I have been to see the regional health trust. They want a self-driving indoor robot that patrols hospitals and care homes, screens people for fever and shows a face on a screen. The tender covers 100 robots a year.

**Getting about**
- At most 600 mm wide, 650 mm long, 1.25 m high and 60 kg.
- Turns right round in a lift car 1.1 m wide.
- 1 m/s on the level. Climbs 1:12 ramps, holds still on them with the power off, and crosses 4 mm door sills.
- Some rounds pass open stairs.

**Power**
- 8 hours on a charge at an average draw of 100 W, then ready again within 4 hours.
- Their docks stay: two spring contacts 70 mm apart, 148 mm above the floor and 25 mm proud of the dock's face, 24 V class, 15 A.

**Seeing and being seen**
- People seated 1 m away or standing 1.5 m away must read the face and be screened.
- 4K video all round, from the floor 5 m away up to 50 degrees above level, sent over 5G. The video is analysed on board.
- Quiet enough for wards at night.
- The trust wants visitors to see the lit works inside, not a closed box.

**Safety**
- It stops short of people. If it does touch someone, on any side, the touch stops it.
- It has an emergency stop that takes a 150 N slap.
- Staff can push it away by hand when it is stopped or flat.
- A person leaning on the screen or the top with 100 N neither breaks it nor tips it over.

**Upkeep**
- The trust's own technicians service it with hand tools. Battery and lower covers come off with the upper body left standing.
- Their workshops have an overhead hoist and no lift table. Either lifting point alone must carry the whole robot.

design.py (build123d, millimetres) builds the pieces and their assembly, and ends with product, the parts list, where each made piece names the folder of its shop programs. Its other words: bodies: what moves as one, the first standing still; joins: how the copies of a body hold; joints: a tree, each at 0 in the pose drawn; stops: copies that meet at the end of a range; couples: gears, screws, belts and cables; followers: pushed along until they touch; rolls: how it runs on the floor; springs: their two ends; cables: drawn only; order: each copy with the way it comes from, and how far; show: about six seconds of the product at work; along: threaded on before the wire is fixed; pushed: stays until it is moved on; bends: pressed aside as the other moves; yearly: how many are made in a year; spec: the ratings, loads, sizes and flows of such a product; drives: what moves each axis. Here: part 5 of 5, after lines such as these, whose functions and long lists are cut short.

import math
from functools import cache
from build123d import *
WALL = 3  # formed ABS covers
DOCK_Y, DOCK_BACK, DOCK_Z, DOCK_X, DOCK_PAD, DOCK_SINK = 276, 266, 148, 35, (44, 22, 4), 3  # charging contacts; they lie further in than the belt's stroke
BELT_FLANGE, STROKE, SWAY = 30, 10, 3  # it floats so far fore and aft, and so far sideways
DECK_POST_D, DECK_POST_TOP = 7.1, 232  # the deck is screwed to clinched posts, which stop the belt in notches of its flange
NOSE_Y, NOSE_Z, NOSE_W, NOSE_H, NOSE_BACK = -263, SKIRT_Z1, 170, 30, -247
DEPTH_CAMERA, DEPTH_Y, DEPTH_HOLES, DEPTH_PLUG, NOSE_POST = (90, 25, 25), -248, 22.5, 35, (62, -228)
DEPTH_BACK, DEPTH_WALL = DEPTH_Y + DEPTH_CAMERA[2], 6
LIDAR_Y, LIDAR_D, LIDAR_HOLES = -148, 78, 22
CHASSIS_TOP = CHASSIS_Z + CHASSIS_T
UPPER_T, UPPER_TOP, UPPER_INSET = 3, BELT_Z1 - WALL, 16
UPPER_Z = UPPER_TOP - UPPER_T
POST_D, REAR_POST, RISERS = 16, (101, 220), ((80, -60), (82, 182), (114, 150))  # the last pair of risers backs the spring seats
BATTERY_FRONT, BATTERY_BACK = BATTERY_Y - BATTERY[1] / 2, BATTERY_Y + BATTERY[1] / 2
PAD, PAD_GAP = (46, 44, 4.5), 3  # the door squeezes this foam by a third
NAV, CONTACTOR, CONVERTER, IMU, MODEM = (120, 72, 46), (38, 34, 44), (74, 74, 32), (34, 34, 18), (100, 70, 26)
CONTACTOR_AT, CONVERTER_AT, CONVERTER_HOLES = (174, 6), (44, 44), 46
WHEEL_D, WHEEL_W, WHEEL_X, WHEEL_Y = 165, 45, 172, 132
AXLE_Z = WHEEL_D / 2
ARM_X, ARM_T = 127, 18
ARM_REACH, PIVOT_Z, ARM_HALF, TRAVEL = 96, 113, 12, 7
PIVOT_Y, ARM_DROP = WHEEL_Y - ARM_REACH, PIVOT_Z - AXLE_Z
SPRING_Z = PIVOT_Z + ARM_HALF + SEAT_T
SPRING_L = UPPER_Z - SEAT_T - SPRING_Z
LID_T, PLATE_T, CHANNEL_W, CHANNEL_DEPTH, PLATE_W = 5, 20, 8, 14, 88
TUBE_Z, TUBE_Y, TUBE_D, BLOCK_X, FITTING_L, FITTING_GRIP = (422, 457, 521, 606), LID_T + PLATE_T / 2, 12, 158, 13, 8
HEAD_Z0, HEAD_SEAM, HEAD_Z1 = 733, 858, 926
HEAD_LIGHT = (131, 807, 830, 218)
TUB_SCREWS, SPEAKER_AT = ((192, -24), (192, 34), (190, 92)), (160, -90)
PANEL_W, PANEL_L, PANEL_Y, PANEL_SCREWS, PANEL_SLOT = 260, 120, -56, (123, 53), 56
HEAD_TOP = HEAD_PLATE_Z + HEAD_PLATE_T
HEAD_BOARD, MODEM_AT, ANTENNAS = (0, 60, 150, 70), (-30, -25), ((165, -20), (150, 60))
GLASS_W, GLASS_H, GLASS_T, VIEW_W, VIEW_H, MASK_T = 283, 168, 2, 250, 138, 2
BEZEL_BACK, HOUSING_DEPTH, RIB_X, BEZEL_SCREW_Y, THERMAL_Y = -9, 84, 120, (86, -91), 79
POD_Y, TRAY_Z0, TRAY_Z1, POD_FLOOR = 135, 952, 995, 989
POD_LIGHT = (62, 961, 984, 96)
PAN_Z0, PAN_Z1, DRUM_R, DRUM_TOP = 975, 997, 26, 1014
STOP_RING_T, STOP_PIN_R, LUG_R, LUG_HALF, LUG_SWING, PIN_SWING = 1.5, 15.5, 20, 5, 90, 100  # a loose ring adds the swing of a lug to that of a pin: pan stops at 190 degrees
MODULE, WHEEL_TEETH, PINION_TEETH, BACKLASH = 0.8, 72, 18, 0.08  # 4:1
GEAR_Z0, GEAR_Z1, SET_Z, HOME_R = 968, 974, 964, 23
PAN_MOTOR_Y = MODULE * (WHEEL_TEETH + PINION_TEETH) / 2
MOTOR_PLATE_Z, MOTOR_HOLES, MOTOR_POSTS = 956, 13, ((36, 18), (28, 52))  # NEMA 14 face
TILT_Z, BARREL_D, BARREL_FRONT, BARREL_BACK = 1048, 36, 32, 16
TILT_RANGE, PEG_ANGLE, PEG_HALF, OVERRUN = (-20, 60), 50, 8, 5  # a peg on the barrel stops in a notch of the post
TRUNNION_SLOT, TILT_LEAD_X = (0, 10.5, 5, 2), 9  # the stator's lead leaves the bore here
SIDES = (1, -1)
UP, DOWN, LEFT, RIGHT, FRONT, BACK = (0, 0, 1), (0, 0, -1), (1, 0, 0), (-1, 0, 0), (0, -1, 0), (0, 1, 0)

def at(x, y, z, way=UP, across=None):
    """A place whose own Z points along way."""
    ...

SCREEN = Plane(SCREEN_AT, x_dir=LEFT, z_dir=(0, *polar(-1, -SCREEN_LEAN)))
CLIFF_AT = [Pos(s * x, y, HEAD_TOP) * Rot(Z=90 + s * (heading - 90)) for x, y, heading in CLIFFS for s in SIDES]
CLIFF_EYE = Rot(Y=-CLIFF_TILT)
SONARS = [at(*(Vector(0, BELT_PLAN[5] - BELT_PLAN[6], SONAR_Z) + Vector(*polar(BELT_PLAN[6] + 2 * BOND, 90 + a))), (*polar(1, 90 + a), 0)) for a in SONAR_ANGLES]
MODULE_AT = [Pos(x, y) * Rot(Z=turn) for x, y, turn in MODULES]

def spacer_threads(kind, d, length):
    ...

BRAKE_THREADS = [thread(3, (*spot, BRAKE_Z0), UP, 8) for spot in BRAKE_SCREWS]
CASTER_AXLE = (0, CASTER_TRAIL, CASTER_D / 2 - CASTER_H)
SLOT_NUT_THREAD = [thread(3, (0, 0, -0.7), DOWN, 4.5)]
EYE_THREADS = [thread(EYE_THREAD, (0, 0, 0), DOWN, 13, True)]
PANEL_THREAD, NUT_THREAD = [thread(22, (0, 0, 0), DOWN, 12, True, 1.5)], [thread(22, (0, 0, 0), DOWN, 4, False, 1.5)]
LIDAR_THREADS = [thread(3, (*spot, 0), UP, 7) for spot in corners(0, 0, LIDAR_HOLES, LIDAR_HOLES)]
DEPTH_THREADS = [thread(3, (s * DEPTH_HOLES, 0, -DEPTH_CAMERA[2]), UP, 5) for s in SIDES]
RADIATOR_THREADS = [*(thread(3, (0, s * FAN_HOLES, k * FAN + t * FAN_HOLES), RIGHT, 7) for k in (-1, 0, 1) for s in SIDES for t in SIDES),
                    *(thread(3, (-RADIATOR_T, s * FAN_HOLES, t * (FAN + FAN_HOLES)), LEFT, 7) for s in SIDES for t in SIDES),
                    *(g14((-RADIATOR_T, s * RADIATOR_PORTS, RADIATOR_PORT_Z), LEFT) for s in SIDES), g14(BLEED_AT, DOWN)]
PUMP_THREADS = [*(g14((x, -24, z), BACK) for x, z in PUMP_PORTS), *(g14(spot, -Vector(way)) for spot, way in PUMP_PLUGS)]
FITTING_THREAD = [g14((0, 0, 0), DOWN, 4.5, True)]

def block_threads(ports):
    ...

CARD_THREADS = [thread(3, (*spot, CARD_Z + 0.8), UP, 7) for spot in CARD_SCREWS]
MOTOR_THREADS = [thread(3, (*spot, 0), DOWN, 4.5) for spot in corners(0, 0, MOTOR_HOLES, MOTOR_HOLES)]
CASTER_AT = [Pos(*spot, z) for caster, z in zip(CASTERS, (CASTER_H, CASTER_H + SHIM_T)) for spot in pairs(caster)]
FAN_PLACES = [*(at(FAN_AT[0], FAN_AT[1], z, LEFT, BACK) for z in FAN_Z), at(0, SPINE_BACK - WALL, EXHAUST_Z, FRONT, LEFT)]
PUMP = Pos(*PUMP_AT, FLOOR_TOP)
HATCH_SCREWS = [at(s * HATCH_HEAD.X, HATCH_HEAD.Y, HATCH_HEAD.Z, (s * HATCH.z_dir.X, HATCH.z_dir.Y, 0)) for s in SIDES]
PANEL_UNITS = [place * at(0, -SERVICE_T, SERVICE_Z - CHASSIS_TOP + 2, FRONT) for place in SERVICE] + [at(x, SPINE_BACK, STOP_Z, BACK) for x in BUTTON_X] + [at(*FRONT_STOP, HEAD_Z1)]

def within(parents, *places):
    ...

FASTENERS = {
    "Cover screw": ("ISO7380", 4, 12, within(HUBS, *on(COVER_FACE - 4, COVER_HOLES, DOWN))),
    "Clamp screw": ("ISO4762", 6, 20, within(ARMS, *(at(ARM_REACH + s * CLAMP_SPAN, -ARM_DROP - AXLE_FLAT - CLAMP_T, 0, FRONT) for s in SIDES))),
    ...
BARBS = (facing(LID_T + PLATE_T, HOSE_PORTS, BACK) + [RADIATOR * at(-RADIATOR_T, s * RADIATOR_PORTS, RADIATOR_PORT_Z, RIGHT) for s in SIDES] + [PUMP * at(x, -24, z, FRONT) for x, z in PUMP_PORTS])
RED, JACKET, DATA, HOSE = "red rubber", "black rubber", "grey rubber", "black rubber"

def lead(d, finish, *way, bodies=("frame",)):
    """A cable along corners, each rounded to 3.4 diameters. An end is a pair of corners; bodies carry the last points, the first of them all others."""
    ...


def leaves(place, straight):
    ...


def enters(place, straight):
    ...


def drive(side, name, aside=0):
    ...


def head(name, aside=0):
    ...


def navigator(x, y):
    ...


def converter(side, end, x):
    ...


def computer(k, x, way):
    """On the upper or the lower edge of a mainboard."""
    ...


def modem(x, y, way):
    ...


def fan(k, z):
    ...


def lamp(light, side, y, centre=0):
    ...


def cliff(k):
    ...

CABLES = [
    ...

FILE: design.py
    lead(3.5, DATA, leaves(drive(1, "CAN 2"), 47), (88, -159, 162), (-94, -159, 170), enters(drive(-1, "CAN 2"), 51)),  # CAN, stop line and release wire, left to right drive
    lead(3, DATA, leaves(drive(-1, "CAN 1"), 62), enters(navigator(-50, -20), 24)),  # CAN, right drive to navigation computer
    lead(3.5, DATA, leaves(at(0, LIDAR_Y, UPPER_Z, DOWN), 30), enters(navigator(0, -25), 30)),  # lidar
    lead(3.5, DATA, leaves(at(DEPTH_PLUG, DEPTH_BACK, NOSE_Z, BACK), 63), enters(navigator(30, -25), 29)),  # depth camera
    lead(3, DATA, leaves(Pos(-CONTACTOR_AT[0], CONTACTOR_AT[1], CHASSIS_TOP + IMU[2]), 62), (-100, -40, 175), enters(navigator(-52, 22), 34)),  # inertial sensor
    lead(4, JACKET, leaves(converter(1, 1, -24), 78), (19, 160, 209), (-28, -6, 217), enters(navigator(-6, 20), 29)),  # 12 V to the navigation computer
    lead(4, JACKET, leaves(converter(1, 1, 20), 58), (26, 156, 269), (13, 155, 766), (-39, 133, 801), enters(head("supply"), 22)),  # 12 V to the head
    lead(3, DATA, leaves(navigator(20, 5), 69), (20, 100, 208), (30, 164, 208), (32, 162, 720), (32, 162, 775), enters(head("CAN"), 28)),  # CAN, navigation computer to head
    lead(4, JACKET, leaves(converter(-1, 1, 24), 61), (-5, 145, 309), (30, 1, 320), (20, -100, 318), (13, -129, 311), enters(computer(0, 126, DOWN), 18)),  # 12 V to the front computer
    lead(4, JACKET, leaves(converter(-1, 1, -20), 45), (-15, 150, 257), (5, 140, 313), (29, 19, 318), enters(computer(1, 136, DOWN), 20)),  # 12 V to the side computer
    lead(3.5, DATA, leaves(navigator(-20, 5), 70), (-20, 100, 208), (3, 178, 208), (5, 178, 324), (10, 40, 330), (44, -10, 322), (24, -122, 321), enters(computer(0, 135, DOWN), 18)),  # Ethernet, navigation to front computer
    lead(3.5, DATA, leaves(computer(0, 166, UP), 36), (76, -132, 727), (70, -96, 727), enters(computer(1, 59, UP), 34)),  # Ethernet, front to side computer
    lead(3.5, DATA, leaves(computer(1, 72, UP), 35), (24, -96, 727), (-5, -96, 729), (-9, -101, 748), enters(modem(10, -MODEM[1] / 2, FRONT), 18)),  # Ethernet, side computer to modem
    lead(2.5, JACKET, leaves(fan(2, -40), 12), enters(fan(1, 40), 12)),  # upper to middle fan
    lead(2.5, JACKET, leaves(fan(1, -40), 12), enters(fan(0, 40), 12)),  # middle to lower fan
    lead(2.5, JACKET, leaves(fan(0, -40), 22), (31, 26, 324), enters(computer(1, 123, DOWN), 20)),  # fans to the side computer
    lead(2.5, JACKET, leaves(PUMP * at(24, -10, 40, LEFT), 29), (44, 31, 315), enters(computer(1, 129, DOWN), 18)),  # pump
    lead(2, JACKET, leaves(MODULE_AT[0] * at(50, LID_T + PLATE_T + 1.5, 660, UP), 3), enters(computer(0, 50, UP), 55)),  # front backlight
    lead(2, JACKET, leaves(MODULE_AT[1] * at(50, LID_T + PLATE_T + 1.5, 660, UP), 4), enters(computer(1, 50, UP), 59)),  # side backlight
    lead(4, DATA, leaves(computer(0, 64, UP), 37), (-49, -103, 727), (-49, -103, 812), enters(SCREEN.location * at(-30, -40, -MASK_T - 13, DOWN), 35)),  # video to the display
    lead(2.5, DATA, leaves(computer(0, 76, UP), 37), (-37, -108, 727), (-37, -108, 850), (-5, -215, 860), enters(SCREEN.location * at(0, THERMAL_Y - 7, -MASK_T - 12, FRONT), 30)),  # thermal imager
    lead(3, DATA, leaves(computer(0, 100, UP), 37), (-13, -108, 727), (-13, -108, 780), (42, -10, 780), enters(head("audio"), 28)),  # audio
    lead(3, JACKET, leaves(head("display"), 55), (20, -170, 812), enters(SCREEN.location * at(30, -40, -MASK_T - 13, DOWN), 35)),  # 12 V to the display
    lead(3, JACKET, leaves(head("modem"), 63), (-36, 9, 780), enters(modem(12, MODEM[1] / 2, BACK), 19)),  # 12 V to the modem
    lead(2, JACKET, leaves(at(ANTENNAS[0][0] - 12, ANTENNAS[0][1], HEAD_TOP + 3, RIGHT), 15), (122, -40, 746), (90, -40, 750), enters(modem(MODEM[0] / 2, -10, LEFT), 20)),  # left front antenna
    lead(2, JACKET, leaves(at(ANTENNAS[1][0], ANTENNAS[1][1] - 12, HEAD_TOP + 3, FRONT), 20), (128, 6, 769), (90, 2, 769), enters(modem(MODEM[0] / 2, 20, LEFT), 20)),  # left rear antenna
    lead(2, JACKET, leaves(Pos(SPEAKER_AT[0], SPEAKER_AT[1], HEAD_TOP + 20), 22), enters(head("speaker 1"), 36)),  # left speaker
    lead(2.5, JACKET, leaves(lamp(HEAD_LIGHT, 1, 100), 25), enters(head("light 1"), 55)),  # head light 1
    lead(2.5, JACKET, leaves(lamp(POD_LIGHT, 1, -20, POD_Y), 30), (8, 131, 945), (8, 131, 830), enters(head("light 4"), 40)),  # pod light 1
    lead(2, JACKET, leaves(at(-ANTENNAS[0][0] + 12, ANTENNAS[0][1], HEAD_TOP + 3, LEFT), 15), (-122, -40, 750), enters(modem(-MODEM[0] / 2, -15, RIGHT), 14)),  # right front antenna
    lead(2, JACKET, leaves(at(-ANTENNAS[1][0], ANTENNAS[1][1] - 12, HEAD_TOP + 3, FRONT), 20), (-128, 6, 770), (-98, -2, 770), enters(modem(-MODEM[0] / 2, 20, RIGHT), 8)),  # right rear antenna
    lead(2, JACKET, leaves(Pos(-SPEAKER_AT[0], SPEAKER_AT[1], HEAD_TOP + 20), 22), enters(head("speaker 2"), 36)),  # right speaker
    lead(2.5, JACKET, leaves(lamp(HEAD_LIGHT, -1, 100), 56), enters(head("light 2"), 44)),  # head light 2
    lead(2.5, JACKET, leaves(lamp(POD_LIGHT, -1, -20, POD_Y), 31), (-7, 131, 950), (-8, 130, 836), enters(head("light 3"), 39)),  # pod light 2
    lead(2, JACKET, leaves(at(0, PANEL_Y + 2 - PANEL_L / 2, HEAD_Z1 - WALL - 8, DOWN), 60), enters(head("microphone"), 60)),  # microphone
    lead(3, DATA, leaves(cliff(0), 30), (69, -50, 794), enters(head("cliff 1"), 36)),  # left front cliff sensor
    lead(3, DATA, leaves(cliff(1), 30), (-69, -50, 794), enters(head("cliff 2"), 36)),  # right front cliff sensor
    lead(3, DATA, leaves(cliff(2), 30), enters(head("cliff 3"), 36)),  # left rear cliff sensor
    lead(3, DATA, leaves(cliff(3), 30), enters(head("cliff 4"), 36)),  # right rear cliff sensor
    lead(3, JACKET, leaves(at(0, POD_Y + PAN_MOTOR_Y - 17.5, MOTOR_PLATE_Z - 14, FRONT), 11), (-5, 145, 829), enters(head("stepper"), 44)),  # pan motor
    lead(2, DATA, leaves(at(0, POD_Y - 34, GEAR_Z0 - 6, DOWN), 15), (0, 128, 940), (0, 131, 830), enters(head("home"), 50)),  # home switch
    *(lead(0.6, RED, leaves(head("tilt", 2 * k - 3), 45 + k), (0, 133.6 + y, 830), (0, 133.6 + y, 1008), (26.2, 133.6 + y, 1008), (26.2, 135 + y, 1048.7), (TILT_LEAD_X, 135 + y, 1048.7), (TILT_LEAD_X, 135 + y, 1053.4),
           bodies=("frame", *["turret"] * 9)) for k in (-1, 0, 1) for y in [0.62 * k]),  # tilt motor's three cores
    lead(1, DATA, leaves(head("tilt", 3), 45), (-1.4, 135, 830), (-1.4, 135, 1009.5), (24.5, 132.5, 1009.5), (25.6, 132.5, 1039), (25.6, 127.1, 1048), (22, 127.1, 1048), bodies=("frame", *["turret"] * 9)),  # tilt encoder, three cores
    lead(1.4, DATA, leaves(computer(1, 166, UP), 36), (56, 92, 726), (16, 147, 726), (8, 147, 790), (0, 136.4, 850), (0, 136.4, 1008), (26.5, 136.4, 1008), (26.5, 135, 1047.3), (-13.5, 135, 1047.3), (-15.3, 119, 1047.3), (-10, 119, 1047.3),
         bodies=("frame", *["turret"] * 7, *["camera"] * 4)),  # camera: video and supply on one micro-coax
]


# ---------------------------------------------------------------- the product

SILVER, BLACK, GRAPHITE, WHITE, GLOW = "#b9bbbb paint", "#2a2a2b paint", "#3f3f40 paint", "#f0f1f2 paint", "#35c4b4 plastic"
CAMERA_GREY, ALLOY, SHEET, STEEL = "#77756f paint", "aluminium 6061-T6", "aluminium 5052-H32", "mild steel S235"
MADE = {
    "Skirt": ("ABS", SILVER), "Left fender": ("PA12", SILVER), "Right fender": ("PA12", SILVER), "Left hatch": ("PA12", SILVER), "Right hatch": ("PA12", SILVER),
    "Left hatch frame": ("PA12", "grey plastic"), "Right hatch frame": ("PA12", "grey plastic"), "Base diffuser": ("PA12", GLOW), "Glow guide": ("acrylic", GLOW),
    "Battery door": ("PA12", SILVER), "Dock sleeve": ("brass C360", "nickel"), "Dock contact": ("brass C260", "nickel"), "Front belt": ("ABS", BLACK), "Left deck": ("ABS", GRAPHITE), "Collar": ("ABS", GRAPHITE),
    "Nose bezel": ("PA12", WHITE), "Nose window": ("acrylic", "#222222 plastic"), "Lidar ring": ("PA12", WHITE),
    "Rim stay": ("PA12", "black plastic"), "Edge rail": ("aluminium 6063-T6", "aluminium"), "Camera bracket": ("PA12", "black plastic"), "Lidar plate": (SHEET, "aluminium"), "Caster shim": (SHEET, "aluminium"),
    "Chassis": (STEEL, "zinc steel"), "Upper plate": (SHEET, "aluminium"), "Post": (ALLOY, "aluminium"), "Rear post": (ALLOY, "aluminium"), "Riser": (ALLOY, "aluminium"),
    "Battery tray": ("galvanised steel DX51D", "zinc steel"), "Battery pad": ("foam", "black rubber"), "Service bracket": (SHEET, "aluminium"),
    "Power board": ("FR4", "green"), "Drive board": ("FR4", "green"), "Head board": ("FR4", "green"),
    "Pivot fork": (ALLOY, "aluminium"), "Pivot pin": ("stainless steel 303", "stainless steel"), "Swing arm": (ALLOY, "aluminium"), "Axle clamp": (STEEL, "zinc steel"),
    "Spring seat": ("acetal (POM)", "black plastic"), "Spring": ("stainless steel 304", "stainless steel"), "Axle": ("steel C45", "blackened steel"),
    "Wheel shell": (ALLOY, "aluminium"), "Wheel cover": (ALLOY, "aluminium"), "Wheel gasket": ("rubber NBR", "black rubber"),
    "Floor plate": (SHEET, BLACK), "Wrap": ("PC", "clear"), "Wrap tab": (SHEET, BLACK), "Wrap clip": ("PA12", "black plastic"), "Spine cover": ("ABS", BLACK),
    "Lower spine block": ("PA12", "black plastic"), "Upper spine block": ("PA12", "black plastic"), "Upright": ("aluminium 6063-T6", "black anodised aluminium"), "Carrier": (SHEET, BLACK), "Radiator stand": (SHEET, BLACK),
    "Coolant plate": ("acrylic", "clear"), "Coolant lid": ("acrylic", "clear"), "Coolant tube": ("acrylic", "clear"), "Plate cover": ("acrylic", "#222222 plastic"),
    "Head plate": (SHEET, BLACK), "Head tub": ("ABS", SILVER), "Head cowl": ("ABS", SILVER), "Head lid": ("ABS", SILVER), "Top panel": ("ABS", SILVER), "Panel frame": ("PA12", "black plastic"),
    "Seam block": ("PA12", "grey plastic"), "Head diffuser": ("PA12", GLOW), "Screen bracket": (SHEET, "aluminium"), "Screen housing": ("PA12", SILVER), "Screen bezel": ("PA12", WHITE),
    "Screen mask": ("acrylic", "#30302c plastic"), "Pod post": (ALLOY, "aluminium"), "Pod neck": ("PA12", GRAPHITE), "Pod tray": ("PA12", SILVER), "Pod diffuser": ("PA12", GLOW),
    "Pod floor": ("ABS", SILVER), "Dome": ("PC", "clear"), "Dome seal": ("foam", "black rubber"), "Dome ring": ("PA12", "#5c5c5c paint"), "Pan plate": (SHEET, CAMERA_GREY), "Motor plate": (SHEET, "aluminium"),
    "Pan housing": (ALLOY, CAMERA_GREY), "Pan spindle": (ALLOY, "aluminium"), "Pan gear": ("acetal (POM)", "white plastic"), "Pan pinion": ("brass C360", "brass"),
    "Pan drum": ("PA12", CAMERA_GREY), "Post cap": ("PA12", CAMERA_GREY), "Barrel": ("PA12", CAMERA_GREY), "Lens ring": ("PA12", CAMERA_GREY),
    "Trunnion": ("stainless steel 303", "stainless steel"), "Tilt can": (ALLOY, "aluminium"), "Tilt can lid": (ALLOY, "aluminium"), "Stop ring": ("stainless steel 304", "stainless steel"),
    "Cliff mount": ("PA12", "black plastic"), "Screen glass": ("PC", "clear"), "Display pad": ("foam", "black rubber"),
    "Rear belt": ("ABS", BLACK), "Belt link": (SHEET, "aluminium"), "Right deck": ("ABS", GRAPHITE), "Stiffener": ("aluminium 6063-T6", "black anodised aluminium"), "Plate sleeve": (ALLOY, "aluminium"),
    "Lid rail": ("aluminium 6063-T6", "aluminium"), "Rail post": (ALLOY, "aluminium"), "Lifting bar": (ALLOY, "aluminium"),
    "Deck cup": ("PA12", "black plastic"), "Left slope cup": ("PA12", "black plastic"), "Right slope cup": ("PA12", "black plastic"), "Deck prop": (ALLOY, "aluminium"),
}
CASTER = "swivel castor 60 x 22, plate 56 x 56, height 85, 40 kg"
HUB_MOTOR = "frameless outrunner motor 116 x 21, 24 V 150 W, 5 N m, 12 N m peak, with Hall sensors"
ENCODER = "magnetic ring encoder 52 x 40, 4096 counts, 5 V"
BRAKE = "spring-applied hollow-shaft brake 72 x 18, 4 N m, 24 V 7 W"
TILT_ENCODER = "absolute magnetic ring encoder 18 x 11, 4096 counts, 3.3 V, PWM"
STEPPER = "NEMA 14 stepper motor 35 x 20, 0.4 A, 0.05 N m"
GIMBAL = "frameless gimbal motor 18 x 9, 12 V, 0.012 N m"
FAN_NAME = "fan motor with impeller 120 x 25, 12 V 2 W, lit"
TRIM = "self-adhesive rubber edge trim, cut to length"
DARK, DEVICE, NICKEL = "black plastic", "dark grey paint", "nickel"
# name: as sold, finish, grams, threads
BOUGHT = {
    "Battery": ("LiFePO4 battery pack 25.6 V 40 Ah, 40 A, with protection board that wakes on charge, thermistor and plug", "#24466e plastic", 9000),
    "Battery socket": ("blind-mate battery connector 50 A, floating, with 2 mm lead-in and four signal contacts", DARK, 110), "Charge diode": ("ideal-diode module 60 V 30 A, 2 milliohm, with screw terminals", DARK, 45),
    "Ring terminal": ("crimp ring terminal M4 for 6 mm2, tinned copper", NICKEL, 1.5), "Dock washer": ("conical spring washer DIN 6796, 4.3 x 9 x 1", "stainless steel", 0.4),
    "Coolant lid washer": ("large washer 3.2 x 9 x 0.8", "stainless steel", 0.35), "Eye bolt": ("eye bolt DIN 580 M8, 140 kg", "zinc steel", 60, EYE_THREADS),
    "Release button": ("push button 22 mm, momentary, one NO and one NC contact, 30 V 2 A", "blue plastic", 35, PANEL_THREAD),
    "Release battery": ("battery box with 1 A fuse and nine CR123A lithium primary cells rated for 1 A, 27 V", DARK, 220),
    "Dock plug": ("in-line plug and socket, 2 poles, 30 A, in a stick-on clip", "yellow plastic", 10), "Skirt plug": ("in-line plug and socket, 3 poles, 3 A, in a stick-on clip", DARK, 2),
    "Spine plug": ("in-line plug and socket, 12 poles, 3 A, in a stick-on clip", DARK, 10), "Belly washer": ("large washer 5.3 x 15 x 1.2", "zinc steel", 1.5),
    "Base duct trim": (TRIM, "black rubber", 2), "Base window trim": (TRIM, "black rubber", 2), "Floor duct trim": ("self-adhesive rubber edge trim with a 12 mm lip, cut to length", "black rubber", 18), "Head duct trim": (TRIM, "black rubber", 2), "Head window trim": (TRIM, "black rubber", 2),
    "Axle liner": ("silicone rubber sleeve 8 x 0.4, cut to length", "black rubber", 0.5), "Lead grommet": ("rubber sleeve grommet for a slot 7.5 x 10", "black rubber", 0.1),
    "Slot nut": ("spring-ball slot nut M3 for a 6 mm slot", "zinc steel", 2, SLOT_NUT_THREAD),
    "Navigation computer": ("embedded computer in a cooling case 120 x 72, 12 V 15 W, CAN, USB, Ethernet", DEVICE, 620), "Contactor": ("DC contactor 50 A, coil 24 V 3 W", DARK, 130),
    "Inertial sensor": ("inertial sensor, 9 axes, 5 V, USB", DEVICE, 30), "Converter": ("DC converter 24 V to 12 V, 10 A, with plug-in terminals", "aluminium", 290),
    "Main switch": ("key switch 22 mm, 24 V 2 A", NICKEL, 45, PANEL_THREAD), "Fuse holder": ("panel fuse holder 22 mm with fuse, 30 A at most", DARK, 35, PANEL_THREAD),
    "Stop button": ("emergency stop button 22 mm, latching, two NC contacts", "red plastic", 50, PANEL_THREAD), "Panel nut": ("panel nut M22 x 1.5", DARK, 2, NUT_THREAD),
    "Lidar": ("planar lidar 78 x 52, 30 m, 5 V 2.5 W", "#3d3a30 plastic", 190, LIDAR_THREADS), "Depth camera": ("depth camera 90 x 25 x 25, USB 5 V 2 W", DEVICE, 72, DEPTH_THREADS),
    "Sonar": ("ultrasonic sensor 14 mm, 5 V, with plug", DARK, 8), "Cliff sensor": ("time-of-flight range sensor 14 x 24, 8 x 8 zones over 45 degrees, 4 m, CAN, 12 V 0.5 W", DARK, 8),
    "Impact strip": ("hollow rubber safety edge 9 x 16 with 8k2 end resistor, switches after 1.5 mm, 10 mm of travel, cut to length", "black rubber", 120),
    "Buffer": ("polyurethane buffer 16 x 50 with stem, 70 Shore A", "yellow rubber", 13),
    "Base LED strip": ("RGB LED bar 180 mm, 12 V 1.5 W", "white plastic", 16), "Head LED strip": ("RGB LED bar 268 mm, 12 V 2 W", "white plastic", 20), "Pod LED strip": ("RGB LED bar 130 mm, 12 V 1 W", "white plastic", 10),
    "Glow lamp": ("flat-top RGB LED 5 mm with driver and lead, 12 V 0.2 W", "white plastic", 1),
    "Caster plate": (CASTER, "zinc steel", 110), "Caster fork": (CASTER, "zinc steel", 120), "Caster wheel": (CASTER, "dark grey rubber", 80),
    "Bush": ("sintered bronze flange bush 10 x 14 x 9", "bronze", 5), "Tyre": ("solid polyurethane tyre 165 x 45, bore 132", "black rubber", 380),
    "Brake body": (BRAKE, "zinc steel", 255, BRAKE_THREADS), "Brake disc": (BRAKE, DEVICE, 15), "Wheel stator": (HUB_MOTOR, "copper", 950), "Wheel magnets": (HUB_MOTOR, NICKEL, 290), "Encoder head": (ENCODER, DARK, 6), "Encoder ring": (ENCODER, DARK, 7),
    "Mainboard": ("computer circuit board 130 x 345 with soldered processor, GMSL2 deserialiser with power over coax, two Ethernet ports, 12 V 20 W", "#23262b plastic", 380),
    "Memory bank A": ("DDR4 module 133 x 31, 16 GB, lit", "#f0a0a8 plastic", 25), "Memory bank B": ("DDR4 module 133 x 31, 16 GB, lit", "#7fe6dc plastic", 25),
    "Processor block": ("processor water block, G1/4", "#4b3a78 plastic", 210, block_threads(TUBE_Z[:2])), "Card block": ("card water block with lit cold plate, G1/4", "#74e3b4 plastic", 400, block_threads(TUBE_Z[2:]) + CARD_THREADS),
    "Video card": ("video accelerator card with back plate, 12 V 10 W", "#2c3038 plastic", 90), "Heat sink": ("chipset heat sink 44 x 58", "aluminium", 90),
    "Backlight": ("RGB LED panel 84 x 328, 12 V 2 W", "#8a68dc plastic", 110),
    "Tube fitting": ("compression fitting G1/4 for 12 mm tube, with O-rings", NICKEL, 16, FITTING_THREAD), "Hose barb": ("hose barb G1/4 x 8 with O-ring and clip", NICKEL, 11, FITTING_THREAD),
    "Stop plug": ("stop plug G1/4 with O-ring", "black paint", 13, FITTING_THREAD), "Radiator": ("radiator 395 x 120 x 30, G1/4", "black paint", 950, RADIATOR_THREADS),
    "Pump": ("coolant pump with reservoir, 12 V 6 W, G1/4", "#2f3a48 plastic", 650, PUMP_THREADS), "Fan frame": (FAN_NAME, DARK, 110), "Fan rotor": (FAN_NAME, "#9a86b4 plastic", 45),
    "Display": ("11.6 inch LCD with driver board, 12 V 5 W", "#5f5499 plastic", 330), "Thermal imager": ("thermal imager module 160 x 120, USB 5 V", DARK, 6),
    "Modem": ("5G modem, circuit board in a case 100 x 70, 12 V 6 W", DEVICE, 230), "Antenna": ("5G blade antenna with adhesive foot", DARK, 18), "Speaker": ("speaker 44 mm, 8 ohm 3 W", DARK, 42), "Microphone": ("electret microphone 10 mm", DARK, 1),
    "Pan stator": (STEPPER, "black paint", 80, MOTOR_THREADS), "Pan rotor": (STEPPER, "steel", 20), "Home switch": ("slotted optical switch, 9 mm slot, 5 V", DARK, 2),
    "Tilt stator": (GIMBAL, "copper", 6), "Tilt magnets": (GIMBAL, NICKEL, 5), "Tilt encoder ring": (TILT_ENCODER, DARK, 0.4), "Tilt encoder head": (TILT_ENCODER, DARK, 0.2),
    "Camera": ("4K camera module with lens 24 x 21, GMSL2 with power over coax, 1 W", "#6cb4d6 plastic", 11),
}
STANDARD = {"Wheel bearing inner": "BEARING 6003", "Wheel bearing outer": "BEARING 6003", "Pan bearing inner": "BEARING 6802", "Pan bearing outer": "BEARING 6802",
            "Tilt bearing inner": "BEARING 685", "Tilt bearing outer": "BEARING 685", "Pin clip": "DIN6799 8", "Bump stop": "FOOT 16x3", "Stop pin": "ISO2338 2x8", "Plate washer": "ISO7089 M4"}
STAINLESS = ("Dock stud", "Dock nut", "Coolant lid screw", "Plate screw")


def fastener_entry(kind, d, length, _):
    if kind in ("spacer", "sleeve"):
        return {"bought": f"hexagon spacer M{d} x {length}, {'male' if kind == 'spacer' else 'female'} and female", "finish": NICKEL, "material": "brass C360", "threads": spacer_threads(kind, d, length)}
    return {"bought": f"{kind} M{d}" + (f"x{length}" if length else "")}


def n(name, *numbers):
    """The names of these copies of a piece; of a fastener, all of them if none is given."""
    return [f"{name}-{k}" for k in numbers or (range(1, len(FASTENERS[name][3]) + 1) if name in FASTENERS else [1])]


def upto(count, first=1):
    return range(first, first + count)


def share(k, count):
    """The numbers of the k-th set of count copies."""
    return upto(count, (k - 1) * count + 1)


def put(names, way=None, travel=40):
    return [{"put": names, **({"from": [round(v, 4) for v in way], "travel": travel} if way is not None else {})}]


def driven(name, *numbers):
    """Steps that bring these fasteners in along their own axes."""
    kind, _, length, places = FASTENERS[name]
    ways = {}
    for copy in n(name, *numbers):
        way = Plane(places[int(copy.rpartition("-")[2]) - 1]).z_dir * (-1 if kind == "STANDOFF" else 1)
        ways.setdefault(tuple(round(v, 4) + 0 for v in way), []).append(copy)
    return [step for way, names in ways.items() for step in put(names, way, length + 4 if "ISO" in kind or kind in ("INSERT", "STANDOFF") else 8)]


def group(name, steps, way=None, travel=40):
    return [{"group": name, "steps": steps}, *put([f"@{name}"], way, travel)]


def bearing(name, k):
    return [f"{name} bearing inner-{k}", f"{name} bearing outer-{k}"]


def wheel_steps(k):
    out, into = ((LEFT, RIGHT), (RIGHT, LEFT))[k - 1]
    lined = put(n("Axle", k)) + put(n("Axle liner", k), into, 45) + put(n("Lead grommet", 2 * k - 1), DOWN, 15) + put(n("Lead grommet", 2 * k), UP, 15)
    axle = lined + put(n("Wheel stator", k), out) + put(n("Brake body", k) + n("Brake disc", k), out) + driven("Brake screw", *share(k, 3)) + put(n("Encoder head", k), into)
    shell = put(n("Wheel shell", k)) + put(bearing("Wheel", 2 * k - 1), into, 50) + put(n("Wheel magnets", k), into) + put(n("Tyre", k), out, 50)
    cover = put(n("Wheel cover", k)) + put(bearing("Wheel", 2 * k), out) + put(n("Encoder ring", k), out) + put(n("Wheel gasket", k), out)
    arm = put(n("Swing arm", k)) + put(n("Bush", 2 * k - 1), LEFT) + put(n("Bush", 2 * k), RIGHT) + put(n("Spring seat", k), UP) + driven("Lower seat screw", k)
    return (shell + group(f"axle {k}", axle, into, 60) + group(f"cover {k}", cover, into, 50) + driven("Cover screw", *share(k, 6))
            + group(f"arm {k}", arm, into) + put(n("Axle clamp", k), DOWN) + driven("Clamp screw", *share(k, 2)))


def module_steps(k):
    turn = Plane(MODULE_AT[k - 1])
    out, back, aside = -turn.y_dir, turn.y_dir, -turn.x_dir
    fittings = list(share(k, 8))
    plate = (put(n("Coolant plate", k)) + put(n("Coolant lid", k), out) + put(n("Coolant lid washer", *share(k, 8)), out) + driven("Coolant lid screw", *share(k, 8))
             + put(n("Plate cover", k), out) + put(n("Stop plug", *share(k, 3)), out) + put(n("Plate sleeve", *share(k, 4)), back)
             + put(n("Backlight", k), back) + put(n("Hose barb", *share(k, 2)), back) + put(n("Tube fitting", *fittings[:4]), -aside))
    card = put(n("Card block", k)) + put(n("Tube fitting", *fittings[6:]), aside) + put(n("Video card", k), DOWN, 12) + driven("Card screw", *share(k, 4))
    return (put(n("Carrier", k)) + driven("Carrier nut", *share(k, 2)) + driven("Mainboard standoff", *share(k, 10)) + put(n("Stiffener", k), back) + driven("Stiffener screw", *share(k, 4))
            + put(n("Mainboard", k), out) + driven("Mainboard screw", *share(k, 6))
            + put(n("Memory bank A", *share(k, 2)) + n("Memory bank B", *share(k, 2)) + n("Heat sink", k), out)
            + group(f"processor block {k}", put(n("Processor block", k)) + put(n("Tube fitting", *fittings[4:6]), aside), out, 60)
            + group(f"card block {k}", card, out, 60) + driven("Block screw", *share(k, 4))
            + put(n("Coolant tube", *share(k, 4)), aside) + put(n("Plate spacer", *share(k, 4)), out) + driven("Plate spacer screw", *share(k, 4))
            + [{"group": f"coolant plate {k}", "steps": plate}, {"put": [f"@coolant plate {k}"], "path": [list(aside * 9), list(out * 60)]}]
            + put(n("Plate washer", *share(k, 4)), out) + driven("Plate screw", *share(k, 4)))


def service_steps(k, unit):
    out = Plane(PANEL_UNITS[k - 1]).z_dir
    return put([unit], out, 50) + put(n("Panel nut", k), -out, 45)


HATCH_WAYS = [Plane(place).z_dir for place in HATCH_SCREWS]
CHASSIS_STEPS = (
    put(n("Chassis")) + put(n("Skirt plug", 1, 2) + n("Caster shim", *upto(4)), DOWN) + put(n("Caster shim", 5, 6), DOWN) + put(n("Pivot fork", 1, 2), UP) + driven("Fork screw") + put(n("Bump stop", *upto(4)), UP) + put(n("Post", *upto(4)) + n("Rear post", 1, 2), UP) + driven("Post foot screw")
    + [step for k in upto(4) for step in put(n("Caster plate", k) + n("Caster fork", k) + n("Caster wheel", k), DOWN)] + driven("Shim screw") + driven("Caster screw") + driven("Belly spacer")
    + [step for k, out in ((1, LEFT), (2, RIGHT)) for step in group(f"wheel {k}", wheel_steps(k), UP, 170) + put(n("Pivot pin", k), out, 60) + put(n("Pin clip", k), UP)]
    + put(n("Battery tray"), UP) + driven("Tray screw")
    + put(n("Battery socket") + n("Navigation computer") + n("Contactor") + n("Charge diode") + n("Inertial sensor") + n("Service bracket", 1, 2), UP, 140) + driven("Chassis screw")
    + service_steps(1, "Fuse holder-1") + service_steps(2, "Fuse holder-2") + driven("Board spacer") + put(n("Power board") + n("Drive board", 1, 2), UP, 140) + driven("Board screw") + put(n("Spring", 1, 2), UP))
CAMERA_STEPS = put(n("Camera bracket")) + driven("Nose insert") + put(n("Depth camera"), FRONT) + driven("Depth camera screw")

UPPER_STEPS = (put(n("Upper plate")) + put(n("Base duct trim") + n("Base window trim"), UP, 10) + driven("Upper plate nut") + driven("Seat nut") + driven("Deck post")
               + put(n("Edge rail", 1, 2), DOWN) + driven("Edge rail screw") + put(n("Impact strip"), DOWN) + put(n("Lidar ring"), UP) + put(n("Spring seat", 3, 4), DOWN) + driven("Upper seat screw")
               + put(n("Buffer", 1, 2) + n("Dock plug") + n("Converter", 1, 2), DOWN) + driven("Converter screw") + put(n("Riser", *upto(2 * len(RISERS))) + n("Deck prop"), UP) + driven("Riser foot screw")
               + group("lidar", put(n("Lidar plate")) + put(n("Lidar"), UP) + driven("Lidar screw"), DOWN, 60) + driven("Lidar plate screw") + group("depth camera", CAMERA_STEPS, DOWN) + driven("Nose screw")
               + [step for k in upto(8) for step in group(f"stay {k}", put(n("Rim stay", k)) + driven("Stay insert", k), DOWN)] + driven("Stay screw"))
SKIRT_STEPS = (put(n("Skirt")) + put(n("Left hatch frame"), -HATCH_WAYS[0]) + put(n("Right hatch frame"), -HATCH_WAYS[1]) + driven("Hatch insert")
               + put(n("Base diffuser", 1), RIGHT) + put(n("Base diffuser", 2), LEFT) + put(n("Base LED strip", 1), RIGHT) + put(n("Base LED strip", 2), LEFT)
               + put(n("Left fender"), (0.8, 0.6, 0)) + put(n("Right fender"), (-0.8, 0.6, 0)) + put(n("Glow lamp", 1, 2), DOWN) + put(n("Glow guide", 1, 2), DOWN))
DOOR_STEPS = (put(n("Battery door")) + put(n("Dock contact", 1, 2), BACK) + put(n("Dock sleeve", 1, 2), FRONT, 12) + driven("Dock stud") + put(n("Ring terminal", 1, 2), FRONT, 12) + put(n("Dock washer", 1, 2), FRONT, 12)
              + driven("Dock nut") + put(n("Battery pad"), FRONT))
FRONT_BELT_STEPS = put(n("Front belt")) + driven("Link insert", 1, 2, 3, 4) + group("nose", put(n("Nose bezel")) + put(n("Nose window"), FRONT), FRONT)
REAR_BELT_STEPS = put(n("Rear belt")) + driven("Link insert", 5, 6, 7, 8) + [step for k, place in enumerate(SONARS, 1) for step in put(n("Sonar", k), Plane(place).z_dir)]
BELT_STEPS = [step for name, steps, end in (("front belt", FRONT_BELT_STEPS, -1), ("rear belt", REAR_BELT_STEPS, 1))
              for step in ({"group": name, "steps": steps}, {"put": [f"@{name}"], "path": [[0, end * (STROKE - 0.5), 0], [0, 0, DECK_POST_TOP + 1 - UPPER_TOP], [0, end * 300, 0]]})]
DECK_STEPS = [step for side, k, way in (("Left", 1, LEFT), ("Right", 2, RIGHT))
              for step in group(f"deck {k}", put(n(f"{side} deck")) + put(n("Deck cup", k, k + 2) + n(f"{side} slope cup"), DOWN), way, 260)]
RADIATOR_STEPS = (put(n("Radiator stand")) + driven("Stand nut") + put(n("Radiator"), LEFT) + driven("Radiator screw") + put(n("Hose barb", 5, 6), RIGHT) + put(n("Stop plug", 7), UP)
                  + [step for k in upto(3) for step in put(n("Fan frame", k) + n("Fan rotor", k), LEFT)] + driven("Fan screw"))
TUB_STEPS = (put(n("Head tub")) + group("head plate", put(n("Head plate")) + put(n("Head duct trim") + n("Head window trim"), UP, 10) + driven("Tub nut") + put(n("Rail post", *upto(4)), UP) + driven("Rail foot screw"), UP, 160)
             + group("upper spine block", put(n("Upper spine block")) + driven("Spine insert", 3, 4, 5, 6), DOWN) + driven("Spine block screw")
             + driven("Tub screw") + [step for k, way in ((1, RIGHT), (2, LEFT)) for step in put(n("Head diffuser", k), way, 25) + put(n("Head LED strip", k), way, 25) + put(n("Seam block", k, k + 2, k + 4), way)] + driven("Lid insert"))
SCREEN_STEPS = (put(n("Screen bezel")) + driven("Bezel insert") + put(n("Screen mask"), SCREEN.z_dir) + put(n("Screen glass"), SCREEN.z_dir) + put(n("Display"), -SCREEN.z_dir) + put(n("Thermal imager"), -SCREEN.z_dir)
                + group("housing", put(n("Screen housing")) + put(n("Display pad", 1, 2), SCREEN.z_dir), -SCREEN.z_dir) + driven("Bezel screw") + driven("Screen insert"))
TILT_STEPS = (put(n("Trunnion")) + group("can lid", put(n("Tilt can lid")) + put(bearing("Tilt", 2), RIGHT) + put(n("Tilt encoder ring"), LEFT), RIGHT) + put(n("Tilt stator"), RIGHT)
              + group("can", put(n("Tilt can")) + put(bearing("Tilt", 1), LEFT) + put(n("Tilt magnets"), LEFT), RIGHT) + put(n("Barrel"), RIGHT)
              + group("lens", put(n("Lens ring")) + put(n("Camera"), BACK), FRONT))
# The leads are drawn through the post while the drum is still open below.
DRUM_STEPS = (put(n("Pan drum")) + driven("Drum insert") + put(n("Tilt encoder head"), RIGHT) + group("barrel", TILT_STEPS, RIGHT) + put(n("Post cap"), LEFT)
              + put(n("Pan spindle"), DOWN) + driven("Drum screw"))
MOTOR_STEPS = put(n("Motor plate")) + put(n("Pan stator") + n("Pan rotor"), DOWN) + driven("Motor screw") + put(n("Pan pinion"), UP) + driven("Pinion set screw")
GIMBAL_STEPS = (put(n("Pan housing")) + put(bearing("Pan", 1), UP) + put(bearing("Pan", 2), DOWN) + put(n("Pan plate"), DOWN) + driven("Pan housing screw")
                + put(n("Stop pin"), UP) + put(n("Stop ring"), UP) + group("drum", DRUM_STEPS, UP, 50)
                + put(n("Pan gear"), DOWN) + driven("Gear set screw") + put(n("Home switch"), FRONT) + driven("Home switch screw") + driven("Motor spacer") + group("pan motor", MOTOR_STEPS, DOWN) + driven("Motor plate screw"))
TRAY_STEPS = put(n("Pod tray")) + driven("Ring insert") + [
    step for k, s in enumerate(SIDES, 1) for step in ({"group": f"pod light {k}", "steps": put(n("Pod diffuser", k)) + put(n("Pod LED strip", k), (-s, 0, 0))}, {"put": [f"@pod light {k}"], "path": [[-s * 95, 0, 0], [0, 0, 50]]})]
# The pod is built on the lid, and comes off with it; its leads are plugged in through the top panel's opening.
LID_STEPS = (put(n("Head lid")) + put(n("Panel frame"), DOWN) + driven("Panel insert") + put(n("Microphone"), DOWN) + put(n("Pod neck"), UP) + driven("Neck insert") + put(n("Pod post", *upto(4)), DOWN) + driven("Neck screw")
             + group("tray", TRAY_STEPS, UP) + group("gimbal", GIMBAL_STEPS, UP, 70) + put(n("Pod floor"), UP, 90) + driven("Pod screw")
             + put(n("Dome seal"), UP, 80) + put(n("Dome"), UP, 80) + put(n("Dome ring"), UP, 110) + driven("Ring screw"))
SPINE_STEPS = (put(n("Spine cover")) + service_steps(3, "Stop button-1") + service_steps(4, "Main switch-1") + service_steps(5, "Release button-1")
               + put(n("Fan frame", 4) + n("Fan rotor", 4), FRONT) + driven("Exhaust screw") + driven("Exhaust nut"))
ORDER = (
    CHASSIS_STEPS + group("upper plate", UPPER_STEPS, UP, 90) + driven("Post top screw")
    + group("torso frame", put(n("Floor plate")) + put(n("Floor duct trim"), UP, 10) + put(n("Upright", 1, 2), UP) + driven("Upright foot screw"), UP) + driven("Riser top screw")
    + put(n("Slot nut", 1, 3), UP, 340) + put(n("Slot nut", 2, 4), UP, 70) + put(n("Slot nut", 6), UP, 230) + put(n("Slot nut", 5), UP, 70)
    + put(n("Spine plug") + n("Release battery"), RIGHT) + driven("Release box screw")
    + group("collar", put(n("Collar")) + put(n("Wrap clip", *upto(5)), DOWN), UP, 470) + driven("Floor screw", *upto(5))
    + group("lower spine block", put(n("Lower spine block")) + driven("Spine insert", 1, 2), UP) + driven("Floor screw", 10, 11)
    + group("front module", module_steps(1), UP, 470) + [{"put": n("Flange screw", 1, 2), "path": [[0, 0, 12], [0, 30, 0], [0, 0, 470]]}]
    + group("side module", module_steps(2), UP, 470) + [{"put": n("Flange screw", 3, 4), "path": [[0, 0, 12], [-30, 0, 0], [0, 0, 470]]}]
    + [{"group": "radiator", "steps": RADIATOR_STEPS}, {"put": ["@radiator"], "path": [[0, 0, 1], [-20, 0, 0], [0, 30, 0], [0, 0, 470]]}] + driven("Flange screw", 5, 6)
    + group("pump", put(n("Pump")) + put(n("Hose barb", 7, 8), FRONT) + put(n("Stop plug", 8), UP) + put(n("Stop plug", 9), BACK), UP, 470) + driven("Floor screw", *upto(4, 6))
    + group("head", TUB_STEPS, UP, 60) + put(n("Lifting bar", 1, 2), UP) + driven("Upright top screw") + driven("Carrier top screw")
    + put(n("Screen bracket") + n("Modem") + n("Speaker", 1, 2) + n("Antenna", *upto(4)) + n("Cliff mount", *upto(4)), UP, 190) + driven("Head plate screw")
    + [step for k, place in enumerate(within(CLIFF_AT, CLIFF_EYE), 1) for step in put(n("Cliff sensor", k), Plane(place).z_dir)] + driven("Head spacer") + put(n("Head board"), UP, 190) + driven("Head board screw")
    + put(n("Eye bolt", 1, 2), UP, 20) + put(n("Lid rail", 1, 2), UP) + driven("Rail top screw") + group("cowl", put(n("Head cowl")) + service_steps(6, "Stop button-2"), UP, 60) + group("screen", SCREEN_STEPS, FRONT, 110) + [{"put": n("Screen screw", *some), "path": [[0, 70, 0], [0, 0, 200]]} for some in ((2, 4), (1, 3))]
    + group("lid", LID_STEPS, UP, 220) + [{"put": n("Pod post foot screw"), "path": [[0, 0, -50], [0, 200, 0]]}] + driven("Lid screw") + put(n("Top panel"), UP) + driven("Panel screw")
    # Wrap, spine cover, skirt, belt, deck, battery and door go on last, and come off for service with the rest left standing; each has plugs for its leads.
    # For the skirt the robot hangs 200 mm up, by two slings through the top panel's opening to its eye bolts.
    + group("wrap", put(n("Wrap")) + put(n("Wrap tab", 1, 2), RIGHT) + put(n("Wrap tab", 3, 4), LEFT), FRONT, 330) + driven("Tab screw")
    + group("spine cover", SPINE_STEPS, BACK, 160) + driven("Spine screw")
    + group("skirt", SKIRT_STEPS, DOWN, 200) + put(n("Belly washer", *upto(8)), DOWN) + driven("Belly screw")
    + put(n("Left hatch"), HATCH_WAYS[0]) + put(n("Right hatch"), HATCH_WAYS[1]) + driven("Hatch screw")
    + BELT_STEPS + put(n("Belt link", 1, 2), UP, 10) + driven("Link screw") + DECK_STEPS + [{"put": n("Deck screw"), "path": [[0, 0, 24], [0, -400, 0]]}]
    + put(n("Battery"), BACK, 350) + group("door", DOOR_STEPS, BACK, 70) + driven("Door screw"))


def joined(how, host, *names):
    return [[name, host, how] for some in names for name in some]


def paired(how, names, hosts):
    """Each host takes an equal share of the names, in their order."""
    return [[name, hosts[k * len(hosts) // len(names)], how] for k, name in enumerate(names)]


BOTH, FOUR = (1, 2), (1, 2, 3, 4)
# "glue" is cement on acrylic (coolant plate and lid are annealed first), retaining compound on bearings, magnets and stators, tape on strips, pads, trims and tabs, and epoxy elsewhere.
# Screws in wheels, arms, forks, casters and gears get medium threadlocker, and silicone seals each axle round its leads; neither is drawn
JOINS = [
    *joined("glue", "Skirt-1", n("Left fender"), n("Right fender"), n("Left hatch frame"), n("Right hatch frame"), n("Base diffuser", *BOTH), n("Glow guide", *BOTH), n("Glow lamp", *BOTH)),
    *joined("glue", "Battery door-1", n("Battery pad")), *joined("glue", "Wrap-1", n("Wrap tab", *FOUR)), *joined("press", "Radiator stand-1", n("Stand nut")),
    *joined("glue", "Upper plate-1", n("Base duct trim"), n("Base window trim"), n("Dock plug"), n("Lidar ring")), *joined("glue", "Floor plate-1", n("Floor duct trim")), *joined("glue", "Head plate-1", n("Head duct trim"), n("Head window trim")),
    *joined("glue", "Front belt-1", n("Nose bezel")), *joined("glue", "Rear belt-1", n("Sonar", *FOUR)),
    *joined("glue", "Impact strip-1", n("Edge rail", *BOTH)),
    *paired("press", n("Link insert"), ["Front belt-1", "Rear belt-1"]),
    *joined("glue", "Left deck-1", n("Deck cup", 1, 3), n("Left slope cup")), *joined("glue", "Right deck-1", n("Deck cup", 2, 4), n("Right slope cup")),
    *joined("glue", "Nose bezel-1", n("Nose window")), *joined("glue", "Chassis-1", n("Bump stop", *FOUR), n("Skirt plug", *BOTH)), *joined("glue", "Upright-1", n("Spine plug")),
    *paired("press", n("Stay insert"), n("Rim stay", *upto(8))), *paired("press", n("Buffer", *BOTH), n("Spring seat", 3, 4)), *paired("glue", n("Cliff sensor", *FOUR), n("Cliff mount", *FOUR)),
    *(join for name in ("Base", "Head", "Pod") for join in paired("glue", n(f"{name} LED strip", *BOTH), n(f"{name} diffuser", *BOTH))),
    *joined("press", "Upper plate-1", n("Upper plate nut"), n("Seat nut"), n("Deck post")), *joined("press", "Camera bracket-1", n("Nose insert")), *paired("press", n("Hatch insert"), ["Left hatch frame-1", "Right hatch frame-1"]),
    *paired("snap", n("Pin clip", *BOTH), n("Pivot pin", *BOTH)), *paired("press", n("Pivot pin", *BOTH), n("Pivot fork", *BOTH)), *paired("press", n("Bush", *FOUR), n("Swing arm", *BOTH)),
    *paired("press", n("Wheel stator", *BOTH), n("Axle", *BOTH)), *paired("glue", n("Encoder head", *BOTH), n("Wheel stator", *BOTH)),
    *paired("glue", n("Axle liner", *BOTH), n("Axle", *BOTH)), *paired("glue", n("Lead grommet", *FOUR), n("Axle", *BOTH)),
    *paired("press", n("Wheel bearing outer", 1, 3), n("Wheel shell", *BOTH)), *paired("press", n("Wheel bearing outer", 2, 4), n("Wheel cover", *BOTH)),
    *paired("glue", n("Wheel magnets", *BOTH), n("Wheel shell", *BOTH)), *paired("glue", n("Tyre", *BOTH), n("Wheel shell", *BOTH)), *paired("glue", n("Encoder ring", *BOTH), n("Wheel cover", *BOTH)),
    *joined("glue", "Collar-1", n("Wrap clip", *upto(5))), *joined("press", "Lower spine block-1", n("Spine insert", 1, 2)), *joined("press", "Upper spine block-1", n("Spine insert", 3, 4, 5, 6)),
    *paired("press", n("Carrier nut"), n("Carrier", *BOTH)), *paired("press", n("Mainboard standoff"), n("Carrier", *BOTH)),
    *paired("glue", n("Coolant lid", *BOTH), n("Coolant plate", *BOTH)), *paired("glue", n("Backlight", *BOTH), n("Coolant plate", *BOTH)), *paired("glue", n("Plate cover", *BOTH), n("Coolant lid", *BOTH)),
    # Memory and card are plugged into sprung slots and latched there
    *paired("press", n("Memory bank A", *FOUR), n("Mainboard", *BOTH)), *paired("press", n("Memory bank B", *FOUR), n("Mainboard", *BOTH)),
    *paired("press", n("Video card", *BOTH), n("Mainboard", *BOTH)), *paired("glue", n("Heat sink", *BOTH), n("Mainboard", *BOTH)),
    *joined("press", "Head plate-1", n("Tub nut")), *joined("glue", "Head plate-1", n("Antenna", *FOUR), n("Speaker", *BOTH)),
    *joined("glue", "Head tub-1", n("Head cowl"), n("Seam block", *upto(6)), n("Head diffuser", *BOTH)), *joined("glue", "Head cowl-1", n("Seam block", 5, 6)), *paired("press", n("Lid insert"), n("Seam block", *FOUR)),
    *joined("glue", "Head lid-1", n("Panel frame")), *joined("press", "Panel frame-1", n("Panel insert")), *joined("glue", "Panel frame-1", n("Microphone")),
    *joined("press", "Screen bezel-1", n("Bezel insert")), *joined("press", "Screen housing-1", n("Screen insert")), *joined("glue", "Screen mask-1", n("Screen bezel"), n("Screen glass"), n("Display"), n("Thermal imager")),
    *joined("glue", "Screen housing-1", n("Display pad", *BOTH)), *joined("glue", "Tilt can lid-1", n("Tilt encoder ring")),
    *joined("press", "Pod neck-1", n("Neck insert")), *joined("press", "Pod tray-1", n("Ring insert")), *joined("glue", "Pod tray-1", n("Pod diffuser", *BOTH)),
    *joined("press", "Pan housing-1", n("Pan bearing outer", *BOTH), n("Stop pin")), *joined("glue", "Pan spindle-1", n("Pan bearing inner", *BOTH)),
    *joined("press", "Pan drum-1", n("Drum insert")), *joined("glue", "Pan drum-1", n("Trunnion"), n("Post cap"), n("Tilt encoder head")), *joined("glue", "Trunnion-1", n("Tilt stator")), *joined("glue", "Trunnion-1", n("Tilt bearing inner", *BOTH)),
    *paired("press", n("Tilt bearing outer", *BOTH), ["Tilt can-1", "Tilt can lid-1"]), *joined("glue", "Tilt can-1", n("Tilt magnets"), n("Tilt can lid"), n("Barrel")),
    *joined("glue", "Lens ring-1", n("Barrel"), n("Camera")),
]

WHEELS = (("left", 1, 1), ("right", 2, -1))
BODIES = {
    "frame": ["Chassis-1"],
    "belt": ["Front belt-1", "Rear belt-1", "Nose bezel-1", "Nose window-1", *n("Sonar", *FOUR), *n("Belt link", *BOTH), *n("Link insert"), *n("Link screw")],
    **{f"{side} arm": [*(f"{name}-{k}" for name in ("Swing arm", "Axle clamp", "Axle", "Axle liner", "Wheel stator", "Brake body", "Encoder head", "Spring seat", "Lower seat screw")),
                       *n("Bush", *share(k, 2)), *n("Lead grommet", *share(k, 2)), *n("Brake screw", *share(k, 3)), *n("Clamp screw", *share(k, 2)), *n("Wheel bearing inner", *share(k, 2))] for side, k, _ in WHEELS},
    **{f"{side} wheel": [*(f"{name}-{k}" for name in ("Wheel shell", "Wheel cover", "Wheel gasket", "Wheel magnets", "Brake disc", "Encoder ring", "Tyre")),
                         *n("Cover screw", *share(k, 6)), *n("Wheel bearing outer", *share(k, 2))] for side, k, _ in WHEELS},
    **{f"caster fork {k}": n("Caster fork", k) for k in FOUR}, **{f"caster wheel {k}": n("Caster wheel", k) for k in FOUR}, **{f"fan {k}": n("Fan rotor", k) for k in FOUR},
    "pan rotor": ["Pan rotor-1", "Pan pinion-1", "Pinion set screw-1"], "stop ring": ["Stop ring-1"],
    "turret": ["Pan spindle-1", "Pan gear-1", "Gear set screw-1", "Pan drum-1", "Post cap-1", "Trunnion-1", "Tilt stator-1", "Tilt encoder head-1", *n("Drum insert"), *n("Drum screw"), *n("Pan bearing inner", *BOTH), *n("Tilt bearing inner", *BOTH)],
    "camera": ["Barrel-1", "Lens ring-1", "Camera-1", "Tilt can-1", "Tilt can lid-1", "Tilt magnets-1", "Tilt encoder ring-1", *n("Tilt bearing outer", *BOTH)],
}


def mouth(k):
    return [round(v, 2) for v in (BARBS[k] * Pos(0, 0, 12)).position]


def hinge(name, on_body, moves, place, axis, **more):
    return {"name": name, "type": "hinge", "on": on_body, "moves": moves, "at": list(place), "axis": list(axis), **more}


def fans(angle):
    return {f"fan {k}": angle for k in FOUR}


JOINTS = [
    *(hinge(f"{side} suspension", "frame", f"{side} arm", (s * ARM_X, PIVOT_Y, PIVOT_Z), LEFT, range=[-TRAVEL, TRAVEL]) for side, _, s in WHEELS),
    *(hinge(f"{side} wheel", f"{side} arm", f"{side} wheel", (s * WHEEL_X, WHEEL_Y, AXLE_Z), LEFT) for side, _, s in WHEELS),
    *(hinge(f"caster swivel {k}", "frame", f"caster fork {k}", place.position, UP) for k, place in enumerate(CASTER_AT, 1)),
    *(hinge(f"caster roll {k}", f"caster fork {k}", f"caster wheel {k}", place.position + Vector(CASTER_AXLE), LEFT) for k, place in enumerate(CASTER_AT, 1)),
    *(hinge(f"fan {k}", "frame", f"fan {k}", place.position, Plane(place).z_dir) for k, place in enumerate(FAN_PLACES, 1)),
    hinge("pan", "frame", "turret", (0, POD_Y, POD_FLOOR), UP, range=[-180, 180]),
    hinge("stop ring", "turret", "stop ring", (0, POD_Y, PAN_Z1), UP, range=[-LUG_SWING, LUG_SWING]),
    hinge("pan rotor", "frame", "pan rotor", (0, POD_Y + PAN_MOTOR_Y, GEAR_Z0), UP),
    hinge("tilt", "turret", "camera", (0, POD_Y, TILT_Z), RIGHT, range=list(TILT_RANGE)),
    {"name": "bumper", "type": "slide", "on": "frame", "moves": "belt", "at": [0, 0, UPPER_TOP], "axis": list(BACK), "range": [-STROKE, STROKE]},  # its sway is left out
]

product = {
    "name": "Patrol and screening robot with face screen",
    "yearly": 100,
    "pieces": {**{name: {"folder": name.lower().replace(" ", "_"), "material": material, "finish": finish} for name, (material, finish) in MADE.items()},
               **{name: dict(zip(("bought", "finish", "grams", "threads"), entry)) for name, entry in BOUGHT.items()},
               **{name: {"bought": size} for name, size in STANDARD.items()}, **{name: fastener_entry(*entry) for name, entry in FASTENERS.items()},
               **{name: {**fastener_entry(*FASTENERS[name]), "finish": "stainless steel"} for name in STAINLESS}},
    "bodies": BODIES,
    "joins": JOINS,
    "joints": JOINTS,
    "stops": [*({"joint": f"{side} suspension", "at": end * TRAVEL, "between": [f"Swing arm-{k}", f"Bump stop-{k + 1 + end}"]} for side, k, _ in WHEELS for end in SIDES),
              {"joint": "bumper", "at": STROKE, "between": ["Front belt-1", "Deck post-1"]}, {"joint": "bumper", "at": -STROKE, "between": ["Rear belt-1", "Deck post-5"]}],
    "springs": [{"copy": f"Spring-{k}", "from": [f"{side} arm", [s * ARM_X, WHEEL_Y, SPRING_Z]], "to": ["frame", [s * ARM_X, WHEEL_Y, SPRING_Z + SPRING_L]]} for side, k, s in WHEELS],
    "bends": [*([f"Buffer-{k}", f"Spring seat-{k}"] for k in BOTH), *(["Impact strip-1", f"{end} belt-1"] for end in ("Front", "Rear"))],
    "followers": [{"joint": "stop ring", "between": ["Stop ring-1", "Stop pin-1"], "pushed": True}],
    "couples": [{"follows": "pan rotor", "drive": "pan", "ratio": -WHEEL_TEETH / PINION_TEETH, "between": ["Pan pinion-1", "Pan gear-1"]}],
    "drives": [
        *({"joint": f"{side} wheel", "by": [f"Wheel stator-{k}", f"Wheel magnets-{k}"], "rated": 5, "peak": 12, "speed": 834, "brake": True} for side, k, _ in WHEELS),
        {"joint": "pan", "by": ["Pan stator-1", "Pan rotor-1"], "rated": 0.1, "peak": 0.18, "speed": 60, "brake": False},
        {"joint": "tilt", "by": ["Tilt stator-1", "Tilt magnets-1"], "rated": 0.012, "peak": 0.02, "speed": 60, "brake": False},
        *({"joint": f"fan {k}", "by": [f"Fan frame-{k}", f"Fan rotor-{k}"], "rated": 0.006, "peak": 0.01, "speed": 9000, "brake": False} for k in FOUR),
    ],
    "rolls": {"along": list(FRONT), "wheels": [*([f"{side} wheel", f"Tyre-{k}"] for side, k, _ in WHEELS), *([f"caster roll {k}", f"Caster wheel-{k}"] for k in BOTH)]},
    # Rails: 25.6 V 40 A from the battery through its socket; the main switch turns its protection board on. The right fuse, 15 A, feeds the power board (12 A);
    # the left one, 30 A, the contactor and both drive boards (10 A each at peak), whose capacitors the power board precharges through a switch of its own.
    # All fuses on the boards reset themselves. The CAN leads between the boards all end in five-pole plugs, with the bus on the first three poles.
    # 12 V 10 A from the left converter: navigation computer and head board (4 A). 12 V 10 A from the right one: both mainboards. Each board makes its own 5 V 1 A and 3.3 V;
    # the power board also 12 V 1 A for the base lights and glow lamps.
    # The dock charges with 15 A through the charge diode and the 30 A fuse: 3 hours for a patrol's 31 Ah, with the computers on. The diode needs no supply but the dock's, so a pack that has cut off
    # wakes and charges; and it lets nothing back, so off the dock the contacts are dead. The dock switches on when it finds the power board's 110 kohm across them.
    # Wheel motors: three half bridges on their drive board, by three cores; their Hall sensors and encoder: its sensor socket; their brakes: its brake output, 24 V 0.3 A.
    # Stop buttons, wired in series: one contact of each lies in series with the contactor's coil; the other breaks the stop line, which gates both drive boards' bridges and brakes in hardware.
    # The power board drops both, and the precharge, when the safety edge is pressed, and reads back coil, stop line and drive rail. Without current the brakes hold 4 N m each; a 1:12 ramp asks 1.7.
    # Release button: while it is held, one contact feeds both brakes from the release battery (27 V 0.65 A, over an hour in all) by the release wire, and the other breaks the stop line.
    # So the robot can be pushed with the stop button pressed, the key off or the pack flat, and it brakes again when let go.
    # The drives ramp the speed at 1 m/s2, which asks 2.2 N m of each wheel; their peak torque is for sills.
    # Lidar and cliff sensors stop the robot short of people and stairs, which takes 0.4 m from full speed; the belt is the last resort.
    # Within that distance of anything, and in reverse, which is only straight back onto the dock, the robot creeps at 0.1 m/s.
    # Sonars and safety edge: analogue inputs of the power board. Lidar, depth camera and inertial sensor: USB of the navigation computer. CAN links battery, boards, cliff sensors and that computer.
    # Pan stepper: A4988 on the head board; tilt motor: L293D there; tilt encoder and home switch: its inputs. Pan seeks its switch, and turns back if it meets its stop first.
    # The leads of tilt motor, encoder and camera twist freely below the spindle. All other cables are tied to plates and posts; the ties are not drawn
    # Camera: the side computer; thermal imager, display and audio: the front one. All four fans and the pump: 12 V headers of the side computer.
    "cables": CABLES,
    "order": ORDER,
    "show": [
        {"move": {"roll": 350, "pan": 70, **fans(360)}, "seconds": 1.5},
        {"light": True, "seconds": 0.3},
        {"move": {"pan": -150, "tilt": 45, **fans(720)}, "seconds": 1.8},
        {"move": {"roll": 700, "pan": -40, "tilt": -15, **fans(1080)}, "seconds": 1.5},
        {"move": {"pan": 0, "tilt": 0, **fans(1440)}, "seconds": 1},
    ],
    "spec": {"grams": 50000, "size": [500, 582, 1093], "volts": 25.6, "watts": 100, "run_hours": 8,
             "loads": [*({"joint": f"{side} wheel", "newton_metres": 12} for side, _, _ in WHEELS), {"on": "Stop button-1", "newtons": 150, "way": list(FRONT)}, {"on": "Stop button-2", "newtons": 150, "way": list(DOWN)},
                       {"on": "Screen bezel-1", "newtons": 100, "way": list(BACK)}, {"on": "Battery door-1", "newtons": 270, "way": list(BACK), "at": [0, BATTERY_BACK + PAD_GAP, DOCK_Z]},
                       {"on": "Top panel-1", "newtons": 100, "way": list(DOWN)}, *({"on": f"Eye bolt-{k}", "newtons": 589, "way": list(UP)} for k in BOTH)],
             # The coolant's way through pump, radiator, front and side module; hoses join these in a ring.
             "flows": [{"of": "water", "bar": 0.5, "in": mouth(first), "out": mouth(last), "bore": 6} for first, last in ((7, 6), (4, 5), (1, 0), (3, 2))]},
}
